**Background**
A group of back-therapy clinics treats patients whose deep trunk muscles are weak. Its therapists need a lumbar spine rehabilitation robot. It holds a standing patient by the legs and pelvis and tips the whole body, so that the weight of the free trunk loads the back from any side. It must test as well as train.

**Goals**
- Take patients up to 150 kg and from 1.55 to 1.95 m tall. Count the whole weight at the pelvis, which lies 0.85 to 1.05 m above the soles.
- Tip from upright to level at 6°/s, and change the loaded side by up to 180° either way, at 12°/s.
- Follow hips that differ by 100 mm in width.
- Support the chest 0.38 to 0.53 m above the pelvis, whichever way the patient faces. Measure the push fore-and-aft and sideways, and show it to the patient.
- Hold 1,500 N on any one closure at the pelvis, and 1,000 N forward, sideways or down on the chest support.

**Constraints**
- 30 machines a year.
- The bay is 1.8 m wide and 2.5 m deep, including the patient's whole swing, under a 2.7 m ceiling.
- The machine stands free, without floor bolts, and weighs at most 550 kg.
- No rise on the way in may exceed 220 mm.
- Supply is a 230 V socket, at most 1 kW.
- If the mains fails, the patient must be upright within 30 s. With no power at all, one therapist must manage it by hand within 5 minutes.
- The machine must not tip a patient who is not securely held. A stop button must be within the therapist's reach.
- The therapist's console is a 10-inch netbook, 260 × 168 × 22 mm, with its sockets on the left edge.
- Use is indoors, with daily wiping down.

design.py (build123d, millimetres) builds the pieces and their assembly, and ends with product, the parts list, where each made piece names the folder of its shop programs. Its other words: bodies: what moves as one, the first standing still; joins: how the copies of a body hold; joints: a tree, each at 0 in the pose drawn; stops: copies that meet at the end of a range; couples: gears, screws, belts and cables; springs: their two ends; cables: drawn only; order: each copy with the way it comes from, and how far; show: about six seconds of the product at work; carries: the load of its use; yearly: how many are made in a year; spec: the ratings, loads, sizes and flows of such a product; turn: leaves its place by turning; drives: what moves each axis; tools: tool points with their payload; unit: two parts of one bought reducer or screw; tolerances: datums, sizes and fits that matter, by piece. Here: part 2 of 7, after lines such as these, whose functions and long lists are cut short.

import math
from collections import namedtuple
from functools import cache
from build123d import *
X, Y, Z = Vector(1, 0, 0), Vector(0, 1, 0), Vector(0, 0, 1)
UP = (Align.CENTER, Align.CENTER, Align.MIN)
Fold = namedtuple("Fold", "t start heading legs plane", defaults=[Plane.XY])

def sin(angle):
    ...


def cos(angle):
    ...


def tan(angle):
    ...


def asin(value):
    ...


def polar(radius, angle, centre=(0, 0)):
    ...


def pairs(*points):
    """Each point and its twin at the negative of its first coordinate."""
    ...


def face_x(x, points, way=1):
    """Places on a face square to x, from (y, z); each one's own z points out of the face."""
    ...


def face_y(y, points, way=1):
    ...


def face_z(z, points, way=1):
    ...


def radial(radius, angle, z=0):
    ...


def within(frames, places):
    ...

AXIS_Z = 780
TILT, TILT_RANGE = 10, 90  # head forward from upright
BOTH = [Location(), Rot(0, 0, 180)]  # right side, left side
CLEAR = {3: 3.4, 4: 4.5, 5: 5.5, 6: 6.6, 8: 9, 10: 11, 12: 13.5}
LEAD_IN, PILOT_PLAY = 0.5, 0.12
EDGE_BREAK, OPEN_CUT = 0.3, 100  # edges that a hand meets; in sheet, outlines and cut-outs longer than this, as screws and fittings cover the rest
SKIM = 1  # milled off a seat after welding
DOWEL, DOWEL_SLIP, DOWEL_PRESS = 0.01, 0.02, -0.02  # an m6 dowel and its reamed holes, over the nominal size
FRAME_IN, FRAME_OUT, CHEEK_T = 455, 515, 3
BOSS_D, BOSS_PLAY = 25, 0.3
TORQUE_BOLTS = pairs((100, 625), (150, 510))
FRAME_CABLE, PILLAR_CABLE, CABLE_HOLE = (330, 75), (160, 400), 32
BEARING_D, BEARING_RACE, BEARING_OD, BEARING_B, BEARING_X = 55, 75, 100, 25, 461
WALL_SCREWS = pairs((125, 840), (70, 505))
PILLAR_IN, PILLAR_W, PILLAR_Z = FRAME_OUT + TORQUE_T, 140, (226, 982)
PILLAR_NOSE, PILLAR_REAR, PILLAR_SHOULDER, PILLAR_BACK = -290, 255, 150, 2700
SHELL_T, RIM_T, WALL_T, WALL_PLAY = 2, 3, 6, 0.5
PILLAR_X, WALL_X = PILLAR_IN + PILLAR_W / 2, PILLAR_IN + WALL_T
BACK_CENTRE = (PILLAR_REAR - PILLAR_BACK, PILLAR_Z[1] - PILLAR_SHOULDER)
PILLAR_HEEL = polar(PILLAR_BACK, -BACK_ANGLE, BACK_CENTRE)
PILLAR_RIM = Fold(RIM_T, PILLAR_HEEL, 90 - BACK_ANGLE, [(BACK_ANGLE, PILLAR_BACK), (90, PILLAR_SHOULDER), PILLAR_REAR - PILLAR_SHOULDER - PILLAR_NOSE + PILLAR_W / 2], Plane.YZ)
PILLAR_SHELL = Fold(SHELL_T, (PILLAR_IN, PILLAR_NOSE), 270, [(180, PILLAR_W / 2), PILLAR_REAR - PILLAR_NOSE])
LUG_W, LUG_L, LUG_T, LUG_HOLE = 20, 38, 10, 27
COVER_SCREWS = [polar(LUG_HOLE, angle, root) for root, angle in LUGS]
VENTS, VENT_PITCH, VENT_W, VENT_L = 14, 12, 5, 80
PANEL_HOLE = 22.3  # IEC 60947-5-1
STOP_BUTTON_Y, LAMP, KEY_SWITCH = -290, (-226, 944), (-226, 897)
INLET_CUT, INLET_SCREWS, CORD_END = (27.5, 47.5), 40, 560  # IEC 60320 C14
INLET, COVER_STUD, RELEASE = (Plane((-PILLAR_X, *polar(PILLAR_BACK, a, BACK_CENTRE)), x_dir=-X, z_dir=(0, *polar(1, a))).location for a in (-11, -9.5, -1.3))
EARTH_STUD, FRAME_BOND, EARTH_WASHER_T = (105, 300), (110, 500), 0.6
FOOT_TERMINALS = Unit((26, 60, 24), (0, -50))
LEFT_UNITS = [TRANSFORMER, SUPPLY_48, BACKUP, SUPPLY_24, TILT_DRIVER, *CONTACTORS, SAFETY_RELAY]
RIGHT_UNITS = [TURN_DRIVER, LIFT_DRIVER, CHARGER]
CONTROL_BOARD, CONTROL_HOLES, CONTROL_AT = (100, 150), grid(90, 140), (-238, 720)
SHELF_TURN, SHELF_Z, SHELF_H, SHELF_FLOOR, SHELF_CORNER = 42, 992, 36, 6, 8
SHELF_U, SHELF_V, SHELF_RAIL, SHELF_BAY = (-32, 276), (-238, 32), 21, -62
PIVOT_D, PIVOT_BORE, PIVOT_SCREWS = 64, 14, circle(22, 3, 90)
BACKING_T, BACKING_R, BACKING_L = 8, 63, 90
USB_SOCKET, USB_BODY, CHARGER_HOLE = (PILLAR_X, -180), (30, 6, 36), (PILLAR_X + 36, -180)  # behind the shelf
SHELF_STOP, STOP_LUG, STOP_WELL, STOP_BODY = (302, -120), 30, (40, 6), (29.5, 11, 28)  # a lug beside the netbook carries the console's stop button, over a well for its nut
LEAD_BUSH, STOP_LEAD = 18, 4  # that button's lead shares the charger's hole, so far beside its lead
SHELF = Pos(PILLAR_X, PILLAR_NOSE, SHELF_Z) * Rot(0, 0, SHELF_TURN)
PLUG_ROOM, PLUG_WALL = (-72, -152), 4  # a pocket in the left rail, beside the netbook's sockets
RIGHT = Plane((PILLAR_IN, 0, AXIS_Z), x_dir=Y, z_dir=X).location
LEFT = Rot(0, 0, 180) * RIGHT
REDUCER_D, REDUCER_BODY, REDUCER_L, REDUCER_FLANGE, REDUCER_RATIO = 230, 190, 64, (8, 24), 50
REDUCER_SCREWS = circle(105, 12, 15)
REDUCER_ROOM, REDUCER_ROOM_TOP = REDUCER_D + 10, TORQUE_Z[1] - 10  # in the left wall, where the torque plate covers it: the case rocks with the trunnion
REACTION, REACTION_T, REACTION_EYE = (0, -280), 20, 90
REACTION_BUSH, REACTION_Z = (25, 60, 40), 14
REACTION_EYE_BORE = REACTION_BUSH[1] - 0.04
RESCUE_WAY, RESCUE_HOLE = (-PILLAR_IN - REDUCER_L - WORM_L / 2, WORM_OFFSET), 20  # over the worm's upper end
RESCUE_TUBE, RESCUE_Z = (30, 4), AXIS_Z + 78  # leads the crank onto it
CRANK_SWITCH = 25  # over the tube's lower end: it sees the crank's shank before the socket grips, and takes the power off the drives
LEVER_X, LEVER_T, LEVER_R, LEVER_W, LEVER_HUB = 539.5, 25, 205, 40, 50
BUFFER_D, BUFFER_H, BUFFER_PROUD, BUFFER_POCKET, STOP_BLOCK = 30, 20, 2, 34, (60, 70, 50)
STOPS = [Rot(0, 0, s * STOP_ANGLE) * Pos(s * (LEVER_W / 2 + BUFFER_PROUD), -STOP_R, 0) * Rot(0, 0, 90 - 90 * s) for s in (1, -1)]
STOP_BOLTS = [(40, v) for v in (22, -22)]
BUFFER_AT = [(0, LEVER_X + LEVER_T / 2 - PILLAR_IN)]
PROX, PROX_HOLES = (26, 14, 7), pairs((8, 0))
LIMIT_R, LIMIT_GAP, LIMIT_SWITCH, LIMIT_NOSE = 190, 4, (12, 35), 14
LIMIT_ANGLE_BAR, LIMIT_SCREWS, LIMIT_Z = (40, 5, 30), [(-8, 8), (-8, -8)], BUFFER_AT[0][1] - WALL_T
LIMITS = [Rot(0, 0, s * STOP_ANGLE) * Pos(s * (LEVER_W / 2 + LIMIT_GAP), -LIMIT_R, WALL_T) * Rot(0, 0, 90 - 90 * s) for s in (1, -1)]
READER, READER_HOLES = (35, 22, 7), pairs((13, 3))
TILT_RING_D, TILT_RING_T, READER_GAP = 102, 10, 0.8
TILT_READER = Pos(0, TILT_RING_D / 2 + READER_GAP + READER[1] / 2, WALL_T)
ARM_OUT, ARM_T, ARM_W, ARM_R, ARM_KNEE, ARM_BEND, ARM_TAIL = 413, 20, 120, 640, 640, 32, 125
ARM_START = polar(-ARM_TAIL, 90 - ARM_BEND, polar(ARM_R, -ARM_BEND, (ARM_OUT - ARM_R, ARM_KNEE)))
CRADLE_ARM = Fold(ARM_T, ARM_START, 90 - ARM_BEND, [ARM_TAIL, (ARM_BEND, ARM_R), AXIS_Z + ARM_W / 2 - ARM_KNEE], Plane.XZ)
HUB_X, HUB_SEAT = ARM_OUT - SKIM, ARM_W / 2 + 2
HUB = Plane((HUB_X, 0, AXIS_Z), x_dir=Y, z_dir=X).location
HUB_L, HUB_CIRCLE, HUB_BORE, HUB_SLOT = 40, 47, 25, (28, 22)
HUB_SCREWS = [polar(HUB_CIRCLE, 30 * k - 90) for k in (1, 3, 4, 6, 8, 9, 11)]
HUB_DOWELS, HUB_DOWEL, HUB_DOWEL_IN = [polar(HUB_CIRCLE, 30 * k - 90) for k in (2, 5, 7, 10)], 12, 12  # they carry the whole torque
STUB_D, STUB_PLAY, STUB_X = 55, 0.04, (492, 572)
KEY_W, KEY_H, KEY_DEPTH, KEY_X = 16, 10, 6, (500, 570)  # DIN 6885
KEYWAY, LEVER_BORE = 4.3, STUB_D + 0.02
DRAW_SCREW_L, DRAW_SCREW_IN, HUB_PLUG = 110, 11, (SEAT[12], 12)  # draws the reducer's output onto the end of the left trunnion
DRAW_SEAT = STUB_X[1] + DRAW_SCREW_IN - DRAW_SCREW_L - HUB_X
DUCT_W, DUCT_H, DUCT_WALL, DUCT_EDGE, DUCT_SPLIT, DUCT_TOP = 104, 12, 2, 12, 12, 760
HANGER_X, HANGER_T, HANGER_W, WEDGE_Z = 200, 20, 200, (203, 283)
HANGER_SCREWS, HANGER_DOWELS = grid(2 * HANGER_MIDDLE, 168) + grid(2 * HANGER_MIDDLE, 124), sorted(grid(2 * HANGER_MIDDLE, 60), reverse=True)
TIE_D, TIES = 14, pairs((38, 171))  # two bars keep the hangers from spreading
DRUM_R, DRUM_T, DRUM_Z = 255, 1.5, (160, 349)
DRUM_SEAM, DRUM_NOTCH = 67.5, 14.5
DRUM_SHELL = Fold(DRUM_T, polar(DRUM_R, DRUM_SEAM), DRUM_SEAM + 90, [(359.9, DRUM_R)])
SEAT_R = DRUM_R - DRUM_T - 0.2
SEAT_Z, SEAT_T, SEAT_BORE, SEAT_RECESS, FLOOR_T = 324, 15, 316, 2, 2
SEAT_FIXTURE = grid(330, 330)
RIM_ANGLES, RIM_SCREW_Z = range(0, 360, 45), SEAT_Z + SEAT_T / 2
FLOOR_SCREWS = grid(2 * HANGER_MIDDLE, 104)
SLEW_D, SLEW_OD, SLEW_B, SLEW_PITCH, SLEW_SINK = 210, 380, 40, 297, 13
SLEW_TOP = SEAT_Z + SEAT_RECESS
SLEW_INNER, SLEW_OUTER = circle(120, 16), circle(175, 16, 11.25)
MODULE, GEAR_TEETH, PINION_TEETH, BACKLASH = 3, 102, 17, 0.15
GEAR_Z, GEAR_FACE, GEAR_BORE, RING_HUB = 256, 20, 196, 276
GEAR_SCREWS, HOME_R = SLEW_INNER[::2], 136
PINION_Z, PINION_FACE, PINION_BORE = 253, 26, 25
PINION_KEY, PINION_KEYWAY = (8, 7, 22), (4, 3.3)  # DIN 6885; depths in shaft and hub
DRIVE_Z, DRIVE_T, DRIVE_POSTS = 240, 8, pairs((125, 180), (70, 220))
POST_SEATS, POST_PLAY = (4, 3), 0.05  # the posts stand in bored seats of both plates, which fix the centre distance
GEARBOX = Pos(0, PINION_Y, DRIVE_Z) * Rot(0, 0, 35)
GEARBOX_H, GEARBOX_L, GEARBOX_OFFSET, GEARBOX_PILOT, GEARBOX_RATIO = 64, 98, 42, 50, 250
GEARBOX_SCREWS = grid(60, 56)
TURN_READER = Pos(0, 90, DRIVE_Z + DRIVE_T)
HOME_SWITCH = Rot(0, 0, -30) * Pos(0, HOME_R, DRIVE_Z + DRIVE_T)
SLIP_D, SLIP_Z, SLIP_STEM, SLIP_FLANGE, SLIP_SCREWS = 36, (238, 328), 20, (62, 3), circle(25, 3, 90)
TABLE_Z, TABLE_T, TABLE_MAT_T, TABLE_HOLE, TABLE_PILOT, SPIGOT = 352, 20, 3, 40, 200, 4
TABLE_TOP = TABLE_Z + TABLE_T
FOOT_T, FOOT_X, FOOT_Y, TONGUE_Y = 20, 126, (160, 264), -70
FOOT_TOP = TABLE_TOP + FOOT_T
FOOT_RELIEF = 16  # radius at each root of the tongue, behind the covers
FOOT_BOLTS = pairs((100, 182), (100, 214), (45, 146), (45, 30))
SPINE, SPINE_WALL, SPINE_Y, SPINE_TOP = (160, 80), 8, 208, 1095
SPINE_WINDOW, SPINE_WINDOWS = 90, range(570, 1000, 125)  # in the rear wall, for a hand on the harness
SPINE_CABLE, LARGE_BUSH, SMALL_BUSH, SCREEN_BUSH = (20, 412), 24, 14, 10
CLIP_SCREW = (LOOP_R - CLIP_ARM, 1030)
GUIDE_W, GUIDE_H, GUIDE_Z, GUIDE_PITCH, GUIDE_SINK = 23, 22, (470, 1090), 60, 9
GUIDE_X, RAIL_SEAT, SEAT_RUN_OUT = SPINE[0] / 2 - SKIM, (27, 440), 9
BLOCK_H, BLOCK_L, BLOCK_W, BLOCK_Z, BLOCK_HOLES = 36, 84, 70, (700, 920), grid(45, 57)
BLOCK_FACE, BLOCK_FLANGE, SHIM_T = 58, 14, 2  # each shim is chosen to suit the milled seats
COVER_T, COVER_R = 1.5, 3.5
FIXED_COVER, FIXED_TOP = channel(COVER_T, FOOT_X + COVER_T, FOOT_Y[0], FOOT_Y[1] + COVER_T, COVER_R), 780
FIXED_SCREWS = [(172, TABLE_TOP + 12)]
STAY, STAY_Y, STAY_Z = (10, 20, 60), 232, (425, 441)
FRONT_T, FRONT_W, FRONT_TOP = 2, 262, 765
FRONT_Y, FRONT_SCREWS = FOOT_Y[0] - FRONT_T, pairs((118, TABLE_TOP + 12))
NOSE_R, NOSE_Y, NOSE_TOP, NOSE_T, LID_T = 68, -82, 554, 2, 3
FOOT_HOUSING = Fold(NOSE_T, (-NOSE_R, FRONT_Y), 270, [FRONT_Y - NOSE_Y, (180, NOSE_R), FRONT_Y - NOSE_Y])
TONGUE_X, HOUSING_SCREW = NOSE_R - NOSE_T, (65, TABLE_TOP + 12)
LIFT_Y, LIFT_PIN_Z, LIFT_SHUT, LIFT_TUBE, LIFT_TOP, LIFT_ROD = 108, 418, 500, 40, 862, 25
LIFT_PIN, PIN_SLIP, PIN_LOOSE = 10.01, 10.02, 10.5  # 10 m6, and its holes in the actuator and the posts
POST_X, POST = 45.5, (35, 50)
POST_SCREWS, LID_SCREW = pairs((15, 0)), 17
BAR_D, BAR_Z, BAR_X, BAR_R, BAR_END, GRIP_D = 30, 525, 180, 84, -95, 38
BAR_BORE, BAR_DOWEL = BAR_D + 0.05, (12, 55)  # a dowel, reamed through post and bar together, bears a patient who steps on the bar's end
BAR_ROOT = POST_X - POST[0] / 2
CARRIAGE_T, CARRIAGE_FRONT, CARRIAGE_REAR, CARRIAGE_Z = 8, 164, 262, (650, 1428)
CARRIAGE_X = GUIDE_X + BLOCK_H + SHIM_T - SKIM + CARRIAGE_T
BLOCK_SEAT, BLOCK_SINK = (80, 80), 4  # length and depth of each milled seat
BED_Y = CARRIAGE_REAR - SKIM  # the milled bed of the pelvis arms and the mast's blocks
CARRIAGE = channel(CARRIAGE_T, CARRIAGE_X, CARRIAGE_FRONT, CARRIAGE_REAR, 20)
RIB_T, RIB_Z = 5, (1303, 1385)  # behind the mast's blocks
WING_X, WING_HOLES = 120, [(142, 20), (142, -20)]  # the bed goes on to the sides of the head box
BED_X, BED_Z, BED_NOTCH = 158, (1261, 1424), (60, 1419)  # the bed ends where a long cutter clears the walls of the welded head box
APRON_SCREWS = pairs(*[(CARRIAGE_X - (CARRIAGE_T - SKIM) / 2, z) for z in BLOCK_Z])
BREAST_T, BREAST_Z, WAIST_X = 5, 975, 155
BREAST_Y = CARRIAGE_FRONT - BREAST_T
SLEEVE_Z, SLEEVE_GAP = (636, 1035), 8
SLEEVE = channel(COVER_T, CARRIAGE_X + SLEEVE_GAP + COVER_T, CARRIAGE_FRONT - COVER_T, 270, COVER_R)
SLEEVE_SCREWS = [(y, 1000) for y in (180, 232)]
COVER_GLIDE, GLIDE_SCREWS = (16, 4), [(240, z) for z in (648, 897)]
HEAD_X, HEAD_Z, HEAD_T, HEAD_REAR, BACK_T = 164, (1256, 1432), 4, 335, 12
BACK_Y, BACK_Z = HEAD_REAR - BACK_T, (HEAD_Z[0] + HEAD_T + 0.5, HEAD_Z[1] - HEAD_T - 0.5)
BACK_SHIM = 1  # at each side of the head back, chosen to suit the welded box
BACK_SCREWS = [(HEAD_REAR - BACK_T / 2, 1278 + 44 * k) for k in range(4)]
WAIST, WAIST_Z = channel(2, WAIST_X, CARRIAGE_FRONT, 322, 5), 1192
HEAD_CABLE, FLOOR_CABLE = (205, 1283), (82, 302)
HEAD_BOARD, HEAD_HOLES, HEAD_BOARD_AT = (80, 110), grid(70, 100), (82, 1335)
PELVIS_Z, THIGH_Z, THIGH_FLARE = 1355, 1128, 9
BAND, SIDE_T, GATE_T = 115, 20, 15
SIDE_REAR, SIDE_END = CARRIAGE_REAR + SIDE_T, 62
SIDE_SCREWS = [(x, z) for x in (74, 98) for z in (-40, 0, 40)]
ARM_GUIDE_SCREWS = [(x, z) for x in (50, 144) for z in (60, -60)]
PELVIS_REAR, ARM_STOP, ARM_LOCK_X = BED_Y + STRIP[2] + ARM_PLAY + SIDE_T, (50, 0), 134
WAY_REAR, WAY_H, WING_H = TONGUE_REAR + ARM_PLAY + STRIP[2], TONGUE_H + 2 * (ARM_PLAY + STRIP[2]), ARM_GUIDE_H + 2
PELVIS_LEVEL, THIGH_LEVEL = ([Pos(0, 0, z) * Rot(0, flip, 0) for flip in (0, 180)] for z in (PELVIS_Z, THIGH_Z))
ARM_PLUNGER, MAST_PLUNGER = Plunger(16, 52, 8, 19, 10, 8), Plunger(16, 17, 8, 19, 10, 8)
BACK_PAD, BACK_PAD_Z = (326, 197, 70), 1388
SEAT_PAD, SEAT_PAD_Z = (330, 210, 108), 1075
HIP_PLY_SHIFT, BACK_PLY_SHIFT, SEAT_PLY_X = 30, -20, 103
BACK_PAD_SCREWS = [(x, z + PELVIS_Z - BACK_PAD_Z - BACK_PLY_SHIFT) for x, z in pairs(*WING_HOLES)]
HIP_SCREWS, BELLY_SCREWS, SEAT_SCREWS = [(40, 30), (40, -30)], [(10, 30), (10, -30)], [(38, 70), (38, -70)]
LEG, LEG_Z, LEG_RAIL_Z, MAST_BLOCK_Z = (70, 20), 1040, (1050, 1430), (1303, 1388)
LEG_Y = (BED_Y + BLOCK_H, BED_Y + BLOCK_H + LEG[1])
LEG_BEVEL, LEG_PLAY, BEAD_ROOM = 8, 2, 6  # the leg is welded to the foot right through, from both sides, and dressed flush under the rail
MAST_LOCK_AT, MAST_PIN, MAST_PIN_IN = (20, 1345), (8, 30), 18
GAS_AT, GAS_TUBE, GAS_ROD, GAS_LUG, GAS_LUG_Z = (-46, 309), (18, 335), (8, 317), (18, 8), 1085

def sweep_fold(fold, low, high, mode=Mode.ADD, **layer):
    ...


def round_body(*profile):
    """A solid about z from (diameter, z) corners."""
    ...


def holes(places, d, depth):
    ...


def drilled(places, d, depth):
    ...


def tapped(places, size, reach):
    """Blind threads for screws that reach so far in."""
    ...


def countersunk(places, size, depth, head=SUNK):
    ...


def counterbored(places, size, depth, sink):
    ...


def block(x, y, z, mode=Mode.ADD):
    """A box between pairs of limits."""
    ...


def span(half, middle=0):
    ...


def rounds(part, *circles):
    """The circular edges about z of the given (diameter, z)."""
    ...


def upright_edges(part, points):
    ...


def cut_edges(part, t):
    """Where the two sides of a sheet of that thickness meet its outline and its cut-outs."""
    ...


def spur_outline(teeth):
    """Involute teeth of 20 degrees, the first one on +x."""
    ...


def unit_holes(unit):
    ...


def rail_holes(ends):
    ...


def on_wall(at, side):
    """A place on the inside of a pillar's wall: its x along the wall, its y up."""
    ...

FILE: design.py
def make_reaction_arm():
    ring, eye = REDUCER_D / 2 + 5, REACTION_EYE / 2
    slope = asin((ring - eye) / -REACTION[1])
    with BuildPart() as arm:
        with BuildSketch():
            Circle(ring)
            with Locations(REACTION):
                Circle(eye)
            Polygon(polar(eye, -slope, REACTION), polar(ring, -slope), polar(ring, 180 + slope), polar(eye, 180 + slope, REACTION), align=None)
            Circle(REDUCER_BODY / 2 + 0.5, mode=Mode.SUBTRACT)
        extrude(amount=REACTION_T)
        holes(face_z(REACTION_T, REDUCER_SCREWS), CLEAR[8], REACTION_T)
        holes(face_z(REACTION_T, [REACTION]), REACTION_EYE_BORE, REACTION_T)
        chamfer(arm.edges().filter_by(GeomType.CIRCLE).filter_by(lambda e: abs(2 * e.radius - REACTION_BUSH[1]) < 0.1).sort_by(Axis.Z)[-1], LEAD_IN)
    return arm.part


@cache
def make_cable_sleeve():
    length = WALL_X - FRAME_OUT + CHEEK_T + 2
    with BuildPart() as sleeve:
        add(round_body((26, 3), (40, 3), (40, 0), (CABLE_HOLE - 0.3, 0), (CABLE_HOLE - 0.3, -length), (26, -length)))
        chamfer(rounds(sleeve, (26, 3), (26, -length), (CABLE_HOLE - 0.3, -length)), 1)
    return sleeve.part


# ================================================================ pillars
def pillar_outline(inset, front):
    low, top = PILLAR_Z[0] + inset, PILLAR_Z[1] - inset
    back, shoulder = PILLAR_BACK - inset, (PILLAR_REAR - PILLAR_SHOULDER, BACK_CENTRE[1])
    angle = asin((BACK_CENTRE[1] - low) / back)
    with BuildSketch(Plane.YZ) as outline:
        with BuildLine():
            ThreePointArc(*[polar(back, a, BACK_CENTRE) for a in (-angle, -angle / 2, 0)])
            ThreePointArc(*[polar(PILLAR_SHOULDER - inset, a, shoulder) for a in (0, 45, 90)])
            Polyline((shoulder[0], top), (front, top), (front, low), polar(back, -angle, BACK_CENTRE))
        make_face()
    return outline.sketch


def pillar_plan():
    """What rim and floor cover, seen from above."""
    with BuildSketch() as plan:
        with Locations((PILLAR_X, PILLAR_NOSE)):
            Circle(PILLAR_W / 2 - SHELL_T)
        with Locations((PILLAR_IN, PILLAR_NOSE)):
            Rectangle(PILLAR_W - SHELL_T, PILLAR_REAR - PILLAR_NOSE + 1, align=Align.MIN)
    return plan.sketch


def pillar_wall(side):
    """The wall's outline and the holes that both pillars have."""
    with BuildPart() as wall:
        extrude(pillar_outline(RIM_T + WALL_PLAY, PILLAR_NOSE + WALL_PLAY).moved(Pos(side * PILLAR_IN)), WALL_T, dir=side * X)
        holes(face_x(side * WALL_X, TORQUE_BOLTS, side), 24, WALL_T)
        holes(face_x(side * WALL_X, WALL_SCREWS, side), CLEAR[6], WALL_T)
        holes(face_x(side * WALL_X, COVER_SCREWS, side), CLEAR[5], WALL_T)
        holes(face_x(side * WALL_X, [PILLAR_CABLE], side), CABLE_HOLE, WALL_T)
    return wall.part


def make_left_wall():
    with BuildPart() as wall:
        add(pillar_wall(-1))
        with BuildSketch(Plane.YZ.offset(-WALL_X)):
            with Locations((0, AXIS_Z)):
                Circle(REDUCER_ROOM / 2)
            with Locations((0, REDUCER_ROOM_TOP)):
                Rectangle(REDUCER_ROOM, REDUCER_ROOM, align=(Align.CENTER, Align.MIN), mode=Mode.SUBTRACT)
        extrude(amount=WALL_T, mode=Mode.SUBTRACT)
        holes(within([LEFT], face_z(WALL_T, [REACTION])), 56, WALL_T)
        holes(face_x(-WALL_X, [LAMP, KEY_SWITCH], -1), PANEL_HOLE, WALL_T)
        holes([on_wall(unit.at, -1) * p for unit in LEFT_UNITS for p in face_z(0, unit_holes(unit))], 4, WALL_T)
        holes(face_x(-WALL_X, [EARTH_STUD], -1), 5, WALL_T)
        holes(face_x(-WALL_X, [FRAME_BOND], -1), CLEAR[5], WALL_T)
        chamfer(cut_edges(wall, WALL_T), EDGE_BREAK)
    return wall.part


def make_right_wall():
    with BuildPart() as wall:
        add(pillar_wall(1))
        holes(face_x(WALL_X, [(0, AXIS_Z)]), TILT_RING_D + 6, WALL_T)
        with Locations(*within([RIGHT], STOPS)):
            block((-1, STOP_BLOCK[0] + 1), span(STOP_BLOCK[1] / 2 + 1), (0, WALL_T), Mode.SUBTRACT)
        holes([on_wall(unit.at, 1) * p for unit in RIGHT_UNITS for p in face_z(0, unit_holes(unit))], 4, WALL_T)
        holes(within([on_wall(CONTROL_AT, 1)], face_z(0, CONTROL_HOLES)), 3, WALL_T)
        holes(within([RIGHT], within(LIMITS, face_z(0, LIMIT_SCREWS))), 4, WALL_T)
        holes(within([RIGHT * TILT_READER], face_z(0, READER_HOLES)), 3, WALL_T)
        chamfer(cut_edges(wall, WALL_T), EDGE_BREAK)
    return wall.part


def make_right_shell():
    with BuildPart() as shell:
        sweep_fold(PILLAR_SHELL, *PILLAR_Z)
        extrude(pillar_outline(0, PILLAR_NOSE - PILLAR_W), 2 * PILLAR_X, dir=X, mode=Mode.INTERSECT)
        chamfer(cut_edges(shell, SHELL_T), EDGE_BREAK)
    return shell.part


def make_left_shell():
    with BuildPart() as shell:
        add(make_right_shell())
        mirror(about=Plane.YZ, mode=Mode.REPLACE)
    return shell.part


def pillar_rim():
    with BuildPart() as rim:
        sweep_fold(PILLAR_RIM, PILLAR_IN, PILLAR_IN + PILLAR_W)
        extrude(pillar_plan(), PILLAR_Z[1] + 1, mode=Mode.INTERSECT)
        vents = [Plane((PILLAR_X, *polar(PILLAR_BACK, a, BACK_CENTRE)), x_dir=X, z_dir=(0, *polar(1, a))) for a in [-2 - k / 4 for k in range(VENTS)]]
        with BuildSketch(*vents):
            SlotOverall(VENT_L, VENT_W)
        extrude(amount=RIM_T + 1, both=True, mode=Mode.SUBTRACT)
    return rim.part


def shelf_holes(frame, z, depth):
    holes(within([frame], face_z(z, PIVOT_SCREWS)), CLEAR[8], depth)
    holes(within([frame], face_z(z, [(0, 0)])), PIVOT_BORE, depth)


def make_right_rim():
    with BuildPart() as rim:
        add(pillar_rim())
        shelf_holes(SHELF, PILLAR_Z[1] - SHELF_Z, RIM_T)
        holes(face_z(PILLAR_Z[1], [USB_SOCKET]), PANEL_HOLE, RIM_T)
        holes(face_z(PILLAR_Z[1], [CHARGER_HOLE]), LEAD_BUSH, RIM_T)
        chamfer(cut_edges(rim, RIM_T), EDGE_BREAK)
    return rim.part


def make_shelf_backing():
    with BuildPart() as plate:
        with BuildSketch():
            Circle(BACKING_R)
            Rectangle(2 * BACKING_R, BACKING_L, align=(Align.CENTER, Align.MIN))
        extrude(amount=BACKING_T)
        shelf_holes(Rot(0, 0, SHELF_TURN), BACKING_T, BACKING_T)
    return plate.part


def make_left_rim():
    with BuildPart() as rim:
        add(pillar_rim())
        mirror(about=Plane.YZ, mode=Mode.REPLACE)
        holes(face_z(PILLAR_Z[1], [(-PILLAR_X, STOP_BUTTON_Y)]), PANEL_HOLE, RIM_T)
        holes(face_z(PILLAR_Z[1], [RESCUE_WAY]), RESCUE_HOLE, RIM_T)
        holes([COVER_STUD], CLEAR[5], RIM_T + 1)
        holes([RELEASE], PANEL_HOLE, RIM_T + 1)
        with Locations(INLET):
            Box(*INLET_CUT, 4 * RIM_T, mode=Mode.SUBTRACT)
        holes(within([INLET], face_z(0, pairs((INLET_SCREWS / 2, 0)))), 3, RIM_T + 1)
        chamfer(cut_edges(rim, RIM_T), EDGE_BREAK)
    return rim.part


def make_rescue_tube():
    across, wall = RESCUE_TUBE
    with BuildPart() as tube:
        with BuildSketch():
            Rectangle(across, across)
            Rectangle(across - 2 * wall, across - 2 * wall, mode=Mode.SUBTRACT)
        extrude(amount=PILLAR_Z[1] - RIM_T - RESCUE_Z)
        holes(face_y(-across / 2, [(0, CRANK_SWITCH)], -1), 8, wall)  # M8 x 1 for the switch, IEC 60947-5-2
    return tube.part


@cache
def make_pillar_floor():
    with BuildPart() as floor:
        extrude(pillar_plan(), RIM_T)
        block((0, 2 * PILLAR_X), (PILLAR_HEEL[0] - RIM_T - 0.1, PILLAR_REAR + 2), (0, RIM_T), Mode.SUBTRACT)
        with BuildSketch():
            with Locations((PILLAR_X + 8, -10)):
                with GridLocations(1, VENT_PITCH, 1, VENTS):
                    SlotOverall(VENT_L, VENT_W)
        extrude(amount=RIM_T, mode=Mode.SUBTRACT)
        chamfer(cut_edges(floor, RIM_T), EDGE_BREAK)
    return floor.part


@cache
def make_cover_lug():
    with BuildPart() as lug:
        block((0, LUG_T), (0, LUG_L), span(LUG_W / 2))
        holes(face_x(LUG_T, [(LUG_HOLE, 0)]), 5, LUG_T)
    return lug.part


def make_shelf_pivot():
    height = SHELF_Z - PILLAR_Z[1]
    with BuildPart() as disc:
        add(round_body((PIVOT_BORE, 0), (PIVOT_D, 0), (PIVOT_D, height), (PIVOT_BORE, height)))
        chamfer(disc.edges().filter_by(GeomType.CIRCLE), LEAD_IN)
        holes(face_z(height, PIVOT_SCREWS), CLEAR[8], height)
    return disc.part


def make_shelf():
    (u0, u1), (v0, v1) = SHELF_U, SHELF_V
    tip, lug = SHELF_STOP[0] + STOP_LUG, span(STOP_LUG, SHELF_STOP[1])
    with BuildPart() as shelf:
        block(SHELF_U, SHELF_V, (0, SHELF_H))
        block((u1 - 1, tip), lug, (0, SHELF_H))
        fillet(upright_edges(shelf, [(tip, v) for v in lug]), STOP_LUG - 2)
        fillet(upright_edges(shelf, [(u1, v) for v in lug]), 8)
        fillet(upright_edges(shelf, [(u0, v1), (u1, v1)]), v1)
        chamfer(upright_edges(shelf, [(u0, v0), (u1, v0)]), SHELF_CORNER)
        with BuildSketch(Plane.XY.offset(SHELF_FLOOR)):
            with Locations(((u0 + u1) / 2, SHELF_BAY)):
                RectangleRounded(u1 - u0 - 2 * SHELF_RAIL, 2 * (v1 - v0), 10, align=(Align.CENTER, Align.MAX))
            with Locations((u0 + PLUG_WALL, sum(PLUG_ROOM) / 2)):
                RectangleRounded(2 * SHELF_RAIL, PLUG_ROOM[0] - PLUG_ROOM[1], 10, align=(Align.MIN, Align.CENTER))
        extrude(amount=SHELF_H, mode=Mode.SUBTRACT)
        holes(face_z(0, [SHELF_STOP], -1), STOP_WELL[0], SHELF_H - STOP_WELL[1])
        faces = shelf.faces().sort_by(Axis.Z)
        chamfer(faces[0].edges() + faces[-1].edges(), EDGE_BREAK)
        holes(face_z(SHELF_H, [(0, 0)]), PIVOT_BORE, SHELF_H)
        holes(face_z(SHELF_H, [SHELF_STOP]), PANEL_HOLE, SHELF_H)
        tapped(face_z(0, PIVOT_SCREWS, -1), 8, 14)
    return shelf.part


# ================================================================ tilt stops
def make_stop_lever():
    with BuildPart() as lever:
        with BuildSketch():
            Circle(LEVER_HUB)
            RectangleRounded(LEVER_W, LEVER_R + 5, 5, align=(Align.CENTER, Align.MAX))
            Circle(LEVER_BORE / 2, mode=Mode.SUBTRACT)
            Rectangle(STUB_D + 2 * KEYWAY, KEY_W, rotation=TILT_RANGE / 2, mode=Mode.SUBTRACT)  # two keyways, DIN 6885
        extrude(amount=LEVER_T)
        holes([radial(LEVER_HUB, 135, LEVER_T / 2)], 6, LEVER_HUB / 2)
    return lever.part


@cache
def make_stop_block():
    with BuildPart() as stop:
        block((0, STOP_BLOCK[0]), span(STOP_BLOCK[1] / 2), (0, STOP_BLOCK[2]))
        holes(face_z(STOP_BLOCK[2], STOP_BOLTS), CLEAR[10], STOP_BLOCK[2])
        holes(face_x(0, BUFFER_AT, -1), BUFFER_POCKET, BUFFER_H - BUFFER_PROUD)
        tapped(face_x(BUFFER_H - BUFFER_PROUD, BUFFER_AT, -1), 8, 20)
    return stop.part


@cache
def make_limit_bracket():
    """An angle whose foot lies under the lever's way."""
    leg, t, length = LIMIT_ANGLE_BAR
    with BuildPart() as bracket:
        block((LIMIT_NOSE + t - leg, LIMIT_NOSE + t), span(length / 2), (0, t))
        block((LIMIT_NOSE, LIMIT_NOSE + t), span(length / 2), (0, leg))
        countersunk(face_z(t, LIMIT_SCREWS), 4, t)
        holes(face_x(LIMIT_NOSE + t, [(0, LIMIT_Z)]), LIMIT_SWITCH[0] + 0.5, t)
    return bracket.part


# ================================================================ cradle
def duct_screws():
    """Four pairs, from the lower end up, on the arm's outer face."""
    centre = (ARM_OUT - ARM_R, ARM_KNEE)
    marks = [(polar(30, 90 - ARM_BEND, ARM_START), -ARM_BEND), *[(polar(ARM_R, a, centre), a) for a in (-DUCT_SPLIT - 2, 2 - DUCT_SPLIT)], ((ARM_OUT, AXIS_Z - 85), 0)]
    return [Plane((x, y, z), z_dir=(cos(a), 0, sin(a))).location for (x, z), a in marks for y in span((DUCT_W - DUCT_EDGE) / 2)]


def cradle_arm():
    with BuildPart() as arm:
        sweep_fold(CRADLE_ARM, *span(ARM_W / 2))
        fillet(arm.edges().filter_by(Axis.X).group_by(Axis.Z)[-1], ARM_W / 2 - 0.5)
        chamfer(cut_edges(arm, ARM_T), EDGE_BREAK)
        block((HUB_X, ARM_OUT), span(ARM_W), span(HUB_SEAT, AXIS_Z), Mode.SUBTRACT)  # seat of the trunnion
        tapped(within([HUB], face_z(0, HUB_SCREWS)), 10, 10)
        drilled(within([HUB], face_z(0, HUB_DOWELS)), HUB_DOWEL + DOWEL_PRESS, HUB_DOWEL_IN + 1)
    return arm.part


def make_left_cradle_arm():
    with BuildPart() as arm:
        add(cradle_arm())
        holes([HUB], HUB_PLUG[0], ARM_T)  # for the draw screw
    return arm.part


def make_right_cradle_arm():
    with BuildPart() as arm:
        add(cradle_arm())
        tapped(duct_screws(), 4, 8)
    return arm.part


@cache
def make_arm_wedge():
    inner = polar(ARM_T, 180 - ARM_BEND, ARM_START)
    root = HANGER_X + HANGER_T
    with BuildPart() as wedge:
        with BuildSketch(Plane.XZ):
            Polygon(*[(inner[0] + (z - inner[1]) * tan(ARM_BEND), z) for z in WEDGE_Z], (root, WEDGE_Z[1]), (root, WEDGE_Z[0]), align=None)
        extrude(amount=ARM_W / 2, both=True)
    return wedge.part


@cache
def make_drum_hanger():
    low = DRUM_Z[0] + FLOOR_T
    with BuildPart() as hanger:
        with BuildSketch(Plane.YZ):
            Polygon((-ARM_W / 2, low), (ARM_W / 2, low), (HANGER_W / 2, SEAT_Z), (-HANGER_W / 2, SEAT_Z), align=None)
            with Locations((0, low)):
                RectangleRounded(50, 66, 10, mode=Mode.SUBTRACT)  # cable way
        extrude(amount=HANGER_T)
        own = lambda points: [(HANGER_T / 2, y) for x, y in points if x > 0]
        tapped(face_z(low, own(FLOOR_SCREWS), -1), 5, 8)
        tapped(face_z(SEAT_Z, own(HANGER_SCREWS)), 10, 20)
        drilled(face_z(SEAT_Z, own(HANGER_DOWELS)), 10 + DOWEL_PRESS, 16)
        holes(face_x(HANGER_T, TIES), CLEAR[8], HANGER_T)
    return hanger.part


@cache
def make_tie_bar():
    with BuildPart() as bar:
        Cylinder(TIE_D / 2, 2 * HANGER_X)
        for s in (1, -1):
            tapped(face_z(s * HANGER_X, [(0, 0)], s), 8, 15)
    return bar.part


def make_seat_plate():
    with BuildPart() as seat:
        add(round_body((SEAT_BORE, 0), (2 * SEAT_R, 0), (2 * SEAT_R, SEAT_T), (SEAT_BORE, SEAT_T)))
        holes(face_z(0, [(0, 0)], -1), SLEW_OD + PILOT_PLAY, SEAT_RECESS)
        holes(face_z(SEAT_T, SLEW_OUTER), 12, SEAT_T)
        holes(face_z(SEAT_T, DRIVE_POSTS), 10, SEAT_T)
        holes(face_z(0, DRIVE_POSTS, -1), BOSS_D, POST_SEATS[1])
        holes(face_z(SEAT_T, HANGER_SCREWS), CLEAR[10], SEAT_T)
        holes(face_z(SEAT_T, HANGER_DOWELS), 10 + DOWEL_SLIP, SEAT_T)
        holes(face_z(SEAT_T, SEAT_FIXTURE), CLEAR[6], SEAT_T)  # hold it on the mill
        tapped([radial(SEAT_R, a, SEAT_T / 2) for a in RIM_ANGLES], 5, 8.5)
    return seat.part


def make_drum_shell():
    with BuildPart() as shell:
        sweep_fold(DRUM_SHELL, *DRUM_Z)
        with BuildSketch():
            with PolarLocations(0, 2):
                Polygon((0, 0), polar(2 * DRUM_R, -DRUM_NOTCH), polar(2 * DRUM_R, DRUM_NOTCH), align=None)
        extrude(amount=WEDGE_Z[1] + 1, mode=Mode.SUBTRACT)
        holes([radial(DRUM_R, a, RIM_SCREW_Z) for a in RIM_ANGLES], CLEAR[5], 2 * DRUM_T)
        chamfer(cut_edges(shell, DRUM_T), EDGE_BREAK)
    return shell.part


def make_drum_floor():
    with BuildPart() as floor:
        Cylinder(DRUM_R - DRUM_T - 0.5, FLOOR_T, align=UP)
        holes(face_z(FLOOR_T, FLOOR_SCREWS), CLEAR[5], FLOOR_T)
        chamfer(cut_edges(floor, FLOOR_T), EDGE_BREAK)
    return floor.part


def trunnion():
    seat, stub, end = BEARING_X - HUB_X, STUB_X[0] - HUB_X, STUB_X[1] - HUB_X
    groove, d = seat + BEARING_B, STUB_D - STUB_PLAY
    with BuildPart() as shaft:
        add(round_body((0, 0), (ARM_W, 0), (ARM_W, HUB_L), (65, HUB_L), (65, seat), (BEARING_D, seat), (BEARING_D, groove), (52, groove), (52, groove + 2.15),
                       (BEARING_D, groove + 2.15), (BEARING_D, stub), (d, stub), (d, end), (0, end)))  # groove to DIN 471
        chamfer(rounds(shaft, (ARM_W, HUB_L), (d, end)), 1)
        counterbored(face_z(HUB_L, HUB_SCREWS), 10, HUB_L, 10)
        holes(face_z(HUB_L, HUB_DOWELS), HUB_DOWEL + DOWEL_SLIP, HUB_L)
        with BuildSketch(*[Plane(radial(STUB_D / 2 - KEY_DEPTH, a, sum(KEY_X) / 2 - HUB_X)) for a in (0, 180)]):
            SlotOverall(KEY_X[1] - KEY_X[0], KEY_W)
        extrude(amount=KEY_H, mode=Mode.SUBTRACT)
    return shaft.part


def make_right_trunnion():
    end = STUB_X[1] - HUB_X
    with BuildPart() as shaft:
        add(trunnion())
        holes(face_z(end, [(0, 0)]), HUB_BORE, end)
        chamfer(rounds(shaft, (HUB_BORE, end)), 1)
        with BuildSketch():
            SlotCenterPoint((0, -ARM_W / 2), (0, 0), HUB_SLOT[0])  # cable way
        extrude(amount=HUB_SLOT[1], mode=Mode.SUBTRACT)
    return shaft.part


def make_left_trunnion():
    with BuildPart() as shaft:
        add(trunnion())
        counterbored(face_z(0, [(0, 0)], -1), 12, STUB_X[1] - HUB_X, DRAW_SEAT)
    return shaft.part

def duct(fold, screws):
    with BuildPart() as part:
        sweep_fold(fold, *span(DUCT_W / 2), outer=-DUCT_H, inner=0)
        sweep_fold(fold, *span(DUCT_W / 2 - DUCT_EDGE), Mode.SUBTRACT, outer=DUCT_WALL - DUCT_H, inner=1)
        holes([p * Pos(0, 0, DUCT_H) for p in screws], CLEAR[4], DUCT_H + 1)
        holes([HUB * Pos(0, 0, HUB_L)], ARM_W + 1, HUB_L + 1)
    return part.part


def make_lower_duct():
    return duct(CRADLE_ARM._replace(legs=[ARM_TAIL, (ARM_BEND - DUCT_SPLIT - 0.05, ARM_R)]), duct_screws()[:4])


def make_upper_duct():
    start = polar(ARM_R, -DUCT_SPLIT, (ARM_OUT - ARM_R, ARM_KNEE))
    return duct(Fold(ARM_T, start, 90 - DUCT_SPLIT, [(DUCT_SPLIT, ARM_R), DUCT_TOP - 20 - ARM_KNEE], Plane.XZ), duct_screws()[4:])


# ================================================================ turn drive
def make_turn_gear():
    hub = SLEW_TOP - SLEW_B - GEAR_Z
    with BuildPart() as gear:
        extrude(spur_outline(GEAR_TEETH), GEAR_FACE)
        Cylinder(RING_HUB / 2, hub, align=UP)
        Cylinder(SLEW_D / 2 - 0.01, hub + SPIGOT, align=UP)
        holes(face_z(0, [(0, 0)], -1), GEAR_BORE, hub + SPIGOT)
        chamfer(rounds(gear, (SLEW_D - 0.02, hub + SPIGOT), (GEAR_BORE, 0)), LEAD_IN)
        counterbored(face_z(0, GEAR_SCREWS, -1), 12, hub, SLEW_SINK)
        drilled(face_z(0, [polar(HOME_R, 60)], -1), 12, 6)  # home mark
    return gear.part


def make_pinion():
    with BuildPart() as pinion:
        extrude(spur_outline(PINION_TEETH), PINION_FACE)
        holes(face_z(PINION_FACE, [(0, 0)]), PINION_BORE, PINION_FACE)
        chamfer(rounds(pinion, (PINION_BORE, 0), (PINION_BORE, PINION_FACE)), LEAD_IN)
        block((0, PINION_BORE / 2 + PINION_KEYWAY[1]), span(PINION_KEY[0] / 2), (0, PINION_FACE), Mode.SUBTRACT)
    return pinion.part


def make_drive_plate():
    with BuildPart() as plate:
        with BuildSketch(Plane.XY.offset(DRIVE_Z)) as outline:
            Polygon((38, -38), (60, 70), (145, 160), (145, 196), (80, 238), (-80, 238), (-145, 196), (-145, 160), (-60, 70), (-38, -38), align=None)
            fillet(outline.vertices(), 10)
        extrude(amount=DRIVE_T)
        holes(face_z(DRIVE_Z + DRIVE_T, DRIVE_POSTS), CLEAR[10], DRIVE_T)
        holes(face_z(DRIVE_Z + DRIVE_T, DRIVE_POSTS), BOSS_D, POST_SEATS[0])
        holes([GEARBOX * Pos(0, 0, DRIVE_T)], GEARBOX_PILOT, DRIVE_T)
        countersunk(within([GEARBOX], face_z(DRIVE_T, GEARBOX_SCREWS)), 6, DRIVE_T)
        holes(within([TURN_READER], face_z(0, READER_HOLES)) + within([HOME_SWITCH], face_z(0, PROX_HOLES)), 3, DRIVE_T)
        holes(face_z(DRIVE_Z + DRIVE_T, [(0, 0)]), SLIP_D + 0.5, DRIVE_T)
        holes(face_z(DRIVE_Z + DRIVE_T, SLIP_SCREWS), 4, DRIVE_T)
    return plate.part


@cache
def make_drive_post():
    height = SEAT_Z - DRIVE_Z - DRIVE_T + sum(POST_SEATS)
    with BuildPart() as post:
        Cylinder((BOSS_D - POST_PLAY) / 2, height, align=UP)
        chamfer(post.edges().filter_by(GeomType.CIRCLE), LEAD_IN)
        holes(face_z(height, [(0, 0)]), CLEAR[10], height)
    return post.part


# ================================================================ turntable and column
def make_table_hub():
    height, low, high = TABLE_Z - SLEW_TOP, SLEW_D - 0.02, TABLE_PILOT - PILOT_PLAY
    with BuildPart() as hub:
        add(round_body((180, -SPIGOT), (low, -SPIGOT), (low, 0), (RING_HUB, 0), (RING_HUB, height), (high, height), (high, height + SPIGOT - 1), (180, height + SPIGOT - 1)))
        chamfer(rounds(hub, (low, -SPIGOT), (high, height + SPIGOT - 1)), LEAD_IN)
        holes(face_z(height, SLEW_INNER), CLEAR[12], height)
    return hub.part


def make_turntable():
    with BuildPart() as table:
        Cylinder(DRUM_R, TABLE_T, align=UP)
        holes(face_z(0, [(0, 0)], -1), TABLE_PILOT, SPIGOT)
        chamfer(rounds(table, (TABLE_PILOT, 0)), LEAD_IN)
        chamfer(rounds(table, (2 * DRUM_R, 0), (2 * DRUM_R, TABLE_T)), EDGE_BREAK)
        holes(face_z(TABLE_T, [(0, 0)]), LARGE_BUSH, TABLE_T)
        counterbored(face_z(TABLE_T, SLEW_INNER), 12, TABLE_T, SLEW_SINK - 0.5)
        holes(face_z(TABLE_T, FOOT_BOLTS), 12, TABLE_T)
    return table.part


def make_table_mat():
    with BuildPart() as mat:
        with BuildSketch():
            Circle(DRUM_R - 1)
            with Locations((0, NOSE_Y + DRUM_R)):
                SlotCenterToCenter(2 * DRUM_R, 2 * NOSE_R + 1, rotation=90, mode=Mode.SUBTRACT)
            with Locations((0, FRONT_Y - 0.5)):
                Rectangle(FRONT_W + 1, DRUM_R, align=(Align.CENTER, Align.MIN), mode=Mode.SUBTRACT)
        extrude(amount=TABLE_MAT_T)
    return mat.part


def post_places():
    return [Pos(x, LIFT_Y, FOOT_TOP) * Rot(0, 0, 90) for x in span(POST_X)[::-1]]


def foot_terminals():
    return Pos(*FOOT_TERMINALS.at, FOOT_TOP) * Rot(0, 0, 90)


def make_column_foot():
    with BuildPart() as foot:
        block(span(FOOT_X), FOOT_Y, (TABLE_TOP, FOOT_TOP))
        block(span(TONGUE_X), (TONGUE_Y, FOOT_Y[0]), (TABLE_TOP, FOOT_TOP))
        fillet(upright_edges(foot, pairs((FOOT_X, FOOT_Y[1]), (TONGUE_X, TONGUE_Y))), 6)
        holes(face_z(FOOT_TOP, [(0, 0)]), TABLE_HOLE, FOOT_T)
        holes(face_z(FOOT_TOP, pairs(polar(FOOT_RELIEF - 0.5, -45, (TONGUE_X, FOOT_Y[0])))), 2 * FOOT_RELIEF, FOOT_T)
        chamfer(cut_edges(foot, FOOT_T), EDGE_BREAK)
        holes(face_z(FOOT_TOP, FOOT_BOLTS), CLEAR[12], FOOT_T)
        countersunk(within(post_places(), face_z(-FOOT_T, POST_SCREWS, -1)), 10, FOOT_T)
        tapped(within([foot_terminals()], face_z(0, unit_holes(FOOT_TERMINALS))), 4, 6)
        for s in (1, -1):
            tapped(face_x(s * FOOT_X, FIXED_SCREWS, s) + face_x(s * TONGUE_X, [HOUSING_SCREW], s), 4, 6.5)
        tapped(face_y(FOOT_Y[0], FRONT_SCREWS, -1), 4, 6)
    return foot.part


def make_spine():
    w, d = SPINE
    with BuildPart() as spine:
        with BuildSketch(Plane.XY.offset(FOOT_TOP)):
            RectangleRounded(w, d, 2 * SPINE_WALL)
            RectangleRounded(w - 2 * SPINE_WALL, d - 2 * SPINE_WALL, SPINE_WALL, mode=Mode.SUBTRACT)
        extrude(amount=SPINE_TOP - FOOT_TOP)
        for s in (1, -1):
            with BuildSketch(Plane.YZ.offset(s * GUIDE_X)):
                with Locations((-GUIDE_W / 2, RAIL_SEAT[1])):
                    RectangleRounded(RAIL_SEAT[0], SPINE_TOP, SEAT_RUN_OUT, align=Align.MIN)  # the rail lies against the seat's front edge
            extrude(amount=s * SKIM, mode=Mode.SUBTRACT)
            holes(face_x(s * GUIDE_X, rail_holes(GUIDE_Z), s), 6, SPINE_WALL)
        holes(face_y(-d / 2, [SPINE_CABLE], -1), LARGE_BUSH, SPINE_WALL)
        holes(face_y(-d / 2, [CLIP_SCREW], -1), 5, SPINE_WALL)
        holes(face_y(d / 2, [(0, z) for z in SPINE_WINDOWS]), SPINE_WINDOW, SPINE_WALL)
        holes(face_y(d / 2, [CLIP_SCREW]), 12, SPINE_WALL)  # for the key
    return spine.part


@cache
def make_cover_stay():
    with BuildPart() as stay:
        block((FOOT_X - STAY[0], FOOT_X), span(STAY[1] / 2), (FOOT_TOP, FOOT_TOP + STAY[2]))
        holes(face_x(FOOT_X, [(0, z) for z in STAY_Z]), 4, STAY[0])
    return stay.part


def fixed_cover_screws(side):
    return face_x(side * (FOOT_X + COVER_T), FIXED_SCREWS + [(STAY_Y, z) for z in STAY_Z], side)


def block_threads(x=BLOCK_H):
    return face_x(x, [(b, a) for a, b in BLOCK_HOLES])


@cache
def make_block_shim():
    with BuildPart() as shim:
        block((BLOCK_H, BLOCK_H + SHIM_T), span(BLOCK_W / 2), span(BLOCK_FACE / 2))
        holes(block_threads(BLOCK_H + SHIM_T), CLEAR[8], SHIM_T)
    return shim.part


def make_fixed_cover():
    with BuildPart() as cover:
        sweep_fold(FIXED_COVER, TABLE_TOP + 0.5, FIXED_TOP)
        for s in (1, -1):
            holes(fixed_cover_screws(s), CLEAR[4], COVER_T)
        chamfer(cut_edges(cover, COVER_T), EDGE_BREAK)
    return cover.part


def make_column_front():
    with BuildPart() as front:
        block(span(FRONT_W / 2), (FRONT_Y, FOOT_Y[0]), (TABLE_TOP, FRONT_TOP))
        block(span(TONGUE_X + 0.3), (FRONT_Y, FOOT_Y[0]), (TABLE_TOP, FOOT_TOP + 36), Mode.SUBTRACT)
        holes(face_y(FRONT_Y, FRONT_SCREWS, -1), CLEAR[4], FRONT_T)
        chamfer(cut_edges(front, FRONT_T), EDGE_BREAK)
    return front.part


def make_foot_housing():
    with BuildPart() as housing:
        sweep_fold(FOOT_HOUSING, TABLE_TOP, NOSE_TOP)
        for s in (1, -1):
            holes(face_x(s * NOSE_R, [(LIFT_Y, BAR_Z)], s), BAR_D + 2, NOSE_T)
            holes(face_x(s * NOSE_R, [HOUSING_SCREW], s), CLEAR[4], NOSE_T)
        chamfer(cut_edges(housing, NOSE_T), EDGE_BREAK)
    return housing.part


def make_foot_lid():
    with BuildPart() as lid:
        with BuildSketch(Plane.XY.offset(NOSE_TOP)):
            with Locations((0, NOSE_Y)):
                Circle(NOSE_R)
                Rectangle(2 * NOSE_R, FRONT_Y - NOSE_Y, align=(Align.CENTER, Align.MIN))
            with Locations((0, LIFT_Y - LIFT_TUBE / 2 - 1)):
                RectangleRounded(LIFT_TUBE + 2, 100, 6, align=(Align.CENTER, Align.MIN), mode=Mode.SUBTRACT)
        extrude(amount=LID_T)
        countersunk(within(post_places(), face_z(NOSE_TOP + LID_T - FOOT_TOP, pairs((LID_SCREW, 0)))), 3, LID_T)
        chamfer(cut_edges(lid, LID_T), EDGE_BREAK)
    return lid.part


@cache
def make_bar_post():
    height, bar = NOSE_TOP - FOOT_TOP, BAR_Z - FOOT_TOP
    with BuildPart() as post:
        Box(POST[1], POST[0], height, align=UP)
        holes(face_y(POST[0] / 2, [(0, bar)]), BAR_BORE, POST[0])
        holes(face_y(POST[0] / 2, [(0, LIFT_PIN_Z - FOOT_TOP + (PIN_LOOSE - LIFT_PIN) / 2)]), PIN_LOOSE, POST[0])  # the pin lies on its floor
        holes(face_x(-POST[1] / 2, [(0, LIFT_PIN_Z - FOOT_TOP)], -1), 5, POST[1] / 2)  # set screw on the pin
        drilled(face_z(height, [(0, 0)]), BAR_DOWEL[0] + DOWEL_PRESS, BAR_DOWEL[1] + 3)
        tapped(face_z(0, POST_SCREWS, -1), 10, 15)
        tapped(face_z(height, pairs((LID_SCREW, 0))), 3, 7)
    return post.part


def bar_path(start, end):
    """The middle of a foot bar, from x = start round the bend to y = end."""
    with BuildLine() as path:
        FilletPolyline((start, LIFT_Y), (BAR_X, LIFT_Y), (BAR_X, end), radius=BAR_R)
    return path.wire()


@cache
def make_foot_bar():
    with BuildPart() as bar:
        with BuildSketch(Plane((BAR_ROOT, LIFT_Y, 0), z_dir=X)):
            Circle(BAR_D / 2)
        sweep(path=bar_path(BAR_ROOT, BAR_END))
        chamfer(bar.faces().filter_by(GeomType.PLANE).edges(), LEAD_IN)
        holes(face_z(BAR_D / 2, [(POST_X, LIFT_Y)]), BAR_DOWEL[0] + DOWEL_SLIP, BAR_D)
    return bar.part


# ================================================================ carriage and head box
def block_screws():
    return [(SPINE_Y + b, z + a) for z in BLOCK_Z for a, b in BLOCK_HOLES]


def thigh_screws():
    return within(THIGH_LEVEL, face_y(SIDE_REAR, SIDE_SCREWS))


def arm_guide_screws(y, screws=ARM_GUIDE_SCREWS):
    return within(PELVIS_LEVEL, face_y(y, screws))


def mast_block_screws(y):
    return face_y(y, [(b, z + a) for z in MAST_BLOCK_Z for a, b in BLOCK_HOLES])


def make_carriage():
    """The seats of the four blocks and the bed are milled after welding."""
    seat, bed = CARRIAGE_X - CARRIAGE_T + SKIM, CARRIAGE_T - SKIM
    with BuildPart() as carriage:
        sweep_fold(CARRIAGE, *CARRIAGE_Z)
        with BuildSketch(Plane.XZ.offset(-CARRIAGE_REAR)):
            for z, w, h in ((845, 130, 310), (1175, 96, 150)):  # lightening windows
                with Locations((0, z)):
                    RectangleRounded(w, h, 25)
        extrude(amount=CARRIAGE_T, mode=Mode.SUBTRACT)
        with BuildSketch(Plane.XZ.offset(-CARRIAGE_FRONT)):
            with Locations(*pairs(*[(seat - SEAT_RUN_OUT, z) for z in BLOCK_Z])):
                SlotOverall(BLOCK_SEAT[0], 2 * SEAT_RUN_OUT, rotation=90)
        extrude(amount=-BLOCK_SEAT[1], mode=Mode.SUBTRACT)
        block(span(CARRIAGE_X), (BED_Y, CARRIAGE_REAR), BED_Z, Mode.SUBTRACT)
        block(span(BED_NOTCH[0] / 2), (CARRIAGE_REAR - CARRIAGE_T, CARRIAGE_REAR), (BED_NOTCH[1], CARRIAGE_Z[1]), Mode.SUBTRACT)  # for the end of the mast's upper block
        for s in (1, -1):
            counterbored(face_x(s * CARRIAGE_X, block_screws(), s), 8, CARRIAGE_T, BLOCK_SINK)
            holes(face_x(s * CARRIAGE_X, SLEEVE_SCREWS, s), 4, CARRIAGE_T)
        holes(face_x(CARRIAGE_X, [HEAD_CABLE]), 16, CARRIAGE_T)  # cable gland
        holes([p * Pos(0, 0, -SIDE_T) for p in thigh_screws()], 8, CARRIAGE_T)
        holes(arm_guide_screws(BED_Y, ARM_GUIDE_SCREWS[:2]), 8, bed)
        holes(mast_block_screws(BED_Y), 6, bed)
        tapped(face_y(CARRIAGE_FRONT, APRON_SCREWS, -1), 3, 6.5)
    return carriage.part


@cache
def make_bed_wing():
    """Welded from the front before the box is closed; its seat has the cutter's round corners."""
    with BuildPart() as wing:
        block((WING_X, HEAD_X - HEAD_T), (CARRIAGE_REAR - CARRIAGE_T, CARRIAGE_REAR), span(WING_H / 2))
        with BuildSketch(Plane.XZ.offset(-CARRIAGE_REAR)):
            RectangleRounded(2 * BED_X, WING_H + 0.4, SEAT_RUN_OUT)
        extrude(amount=SKIM, mode=Mode.SUBTRACT)
        holes(face_y(BED_Y, ARM_GUIDE_SCREWS[2:]), 8, CARRIAGE_T)
        holes(face_y(BED_Y, WING_HOLES), 14, CARRIAGE_T)  # for the driver of the back pad's screws
    return wing.part


def make_gas_lug():
    with BuildPart() as lug:
        block(span(GAS_LUG[0] / 2, GAS_AT[0]), (CARRIAGE_REAR, GAS_AT[1] + GAS_LUG[0] / 2), (GAS_LUG_Z - GAS_LUG[1], GAS_LUG_Z))
        holes(face_z(GAS_LUG_Z, [GAS_AT]), CLEAR[6], GAS_LUG[1])
    return lug.part


@cache
def make_carriage_rib():
    width, depth = 2 * (CARRIAGE_X - CARRIAGE_T) - 0.4, CARRIAGE_REAR - CARRIAGE_T - CARRIAGE_FRONT - 0.2
    with BuildPart() as rib:
        with BuildSketch() as outline:
            Rectangle(width, depth, align=(Align.CENTER, Align.MIN))
            fillet(outline.vertices().group_by(Axis.Y)[-1], CARRIAGE.legs[1][1] - CARRIAGE_T)
            with Locations((0, 38)):
                SlotOverall(170, 46, mode=Mode.SUBTRACT)
        extrude(amount=RIB_T)
    return rib.part


def pad_face(z):
    """The middle of a pad's back on the breast plate."""
    return Plane((0, BREAST_Y, z), x_dir=X, z_dir=-Y).location


def back_ply():
    return pad_face(BACK_PAD_Z) * Pos(0, BACK_PLY_SHIFT)


def seat_plies():
    return [pad_face(SEAT_PAD_Z) * turn * Pos(SEAT_PLY_X, 0) for turn in BOTH]


def breast_screws():
    return within([back_ply()], face_z(-BREAST_T, BACK_PAD_SCREWS, -1)) + within(seat_plies(), face_z(-BREAST_T, SEAT_SCREWS, -1))


def make_breast_plate():
    with BuildPart() as plate:
        block(span(WAIST_X), (BREAST_Y, CARRIAGE_FRONT), (BREAST_Z, HEAD_Z[0]))
        block(span(HEAD_X), (BREAST_Y, CARRIAGE_FRONT), HEAD_Z)
        countersunk(breast_screws(), 4, BREAST_T, 2)
        chamfer(cut_edges(plate, BREAST_T), EDGE_BREAK)
    return plate.part


def make_apron():
    with BuildPart() as apron:
        block(span(CARRIAGE_X), (CARRIAGE_FRONT - COVER_T, CARRIAGE_FRONT), (SLEEVE_Z[0], BREAST_Z))
        holes(face_y(CARRIAGE_FRONT, APRON_SCREWS), CLEAR[3], COVER_T)
        chamfer(cut_edges(apron, COVER_T), EDGE_BREAK)
    return apron.part


def glide_screws():
    return face_x(SLEEVE.start[0], GLIDE_SCREWS) + face_x(-SLEEVE.start[0], GLIDE_SCREWS, -1)


def make_moving_cover():
    with BuildPart() as cover:
        sweep_fold(SLEEVE, *SLEEVE_Z)
        block(span(WAIST_X), (0, CARRIAGE_FRONT), (BREAST_Z - 0.5, SLEEVE_Z[1]), Mode.SUBTRACT)
        for s in (1, -1):
            holes(face_x(s * SLEEVE.start[0], SLEEVE_SCREWS, s), CLEAR[4], COVER_T)
        holes(glide_screws(), CLEAR[3], COVER_T)
        chamfer(cut_edges(cover, COVER_T), EDGE_BREAK)
    return cover.part


@cache
def make_cover_glide():
    """Keeps the moving cover off the fixed one."""
    d, t = COVER_GLIDE
    with BuildPart() as glide:
        Cylinder(d / 2, t, align=UP)
        chamfer(rounds(glide, (d, t)), 1.5)
        holes(face_z(t, [(0, 0)]), 3, t)
    return glide.part


def mast_way(play):
    with BuildSketch() as way:
        with Locations((0, BED_Y - 1)):
            Rectangle(LEG[0] + 2 * play, LEG_Y[1] + play + 1 - BED_Y, align=(Align.CENTER, Align.MIN))
        with Locations(GAS_AT):
            Circle(GAS_TUBE[0] / 2 + 2)
    return way.sketch


def make_head_top():
    with BuildPart() as top:
        block(span(HEAD_X), (CARRIAGE_FRONT, HEAD_REAR), (0, HEAD_T))
        extrude(mast_way(BEAD_ROOM), HEAD_T, mode=Mode.SUBTRACT)
        chamfer(cut_edges(top, HEAD_T), EDGE_BREAK)
    return top.part


def make_head_floor():
    with BuildPart() as floor:
        block(span(HEAD_X), (CARRIAGE_FRONT, HEAD_REAR), (0, HEAD_T))
        with BuildSketch():
            with Locations((0, CARRIAGE_REAR + 0.2)):
                RectangleRounded(2 * CARRIAGE_X + 0.4, 200, CARRIAGE.legs[1][1], align=(Align.CENTER, Align.MAX))
        extrude(amount=HEAD_T, mode=Mode.SUBTRACT)
        extrude(mast_way(LEG_PLAY), HEAD_T, mode=Mode.SUBTRACT)
        holes(face_z(HEAD_T, [FLOOR_CABLE]), LARGE_BUSH, HEAD_T)
        chamfer(cut_edges(floor, HEAD_T), EDGE_BREAK)
    return floor.part


@cache
def make_head_side():
    with BuildPart() as side:
        block((0, HEAD_T), (CARRIAGE_FRONT, HEAD_REAR), (HEAD_Z[0] + HEAD_T, HEAD_Z[1] - HEAD_T))
        block((0, HEAD_T), (BED_Y - 1, PELVIS_REAR + 1), span(BAND / 2 + 1, PELVIS_Z), Mode.SUBTRACT)
        holes(face_x(HEAD_T, BACK_SCREWS), CLEAR[4], HEAD_T)
    return side.part


def head_board():
    return Plane((HEAD_BOARD_AT[0], BACK_Y, HEAD_BOARD_AT[1]), x_dir=X, z_dir=-Y).location


def make_head_back():
    half = HEAD_X - HEAD_T - BACK_SHIM
    with BuildPart() as back:
        block(span(half), (BACK_Y, HEAD_REAR), BACK_Z)
        for s in (1, -1):
            tapped(face_x(s * half, BACK_SCREWS, s), 4, 11)
        holes(face_y(HEAD_REAR, [MAST_LOCK_AT, *pairs((ARM_LOCK_X, PELVIS_Z))]), MAST_PLUNGER.thread, BACK_T)
        tapped(within([head_board()], face_z(0, HEAD_HOLES)), 3, 6.5)
        chamfer(cut_edges(back, BACK_T), EDGE_BREAK)
    return back.part


@cache
def make_head_shim():
    with BuildPart() as shim:
        block((0, BACK_SHIM), (BACK_Y, HEAD_REAR), BACK_Z)
        holes(face_x(BACK_SHIM, BACK_SCREWS), CLEAR[4], BACK_SHIM)
    return shim.part


def make_waist_cover():
    with BuildPart() as cover:
        sweep_fold(WAIST, WAIST_Z, HEAD_Z[0])
        chamfer(cut_edges(cover, WAIST.t), EDGE_BREAK)
    return cover.part
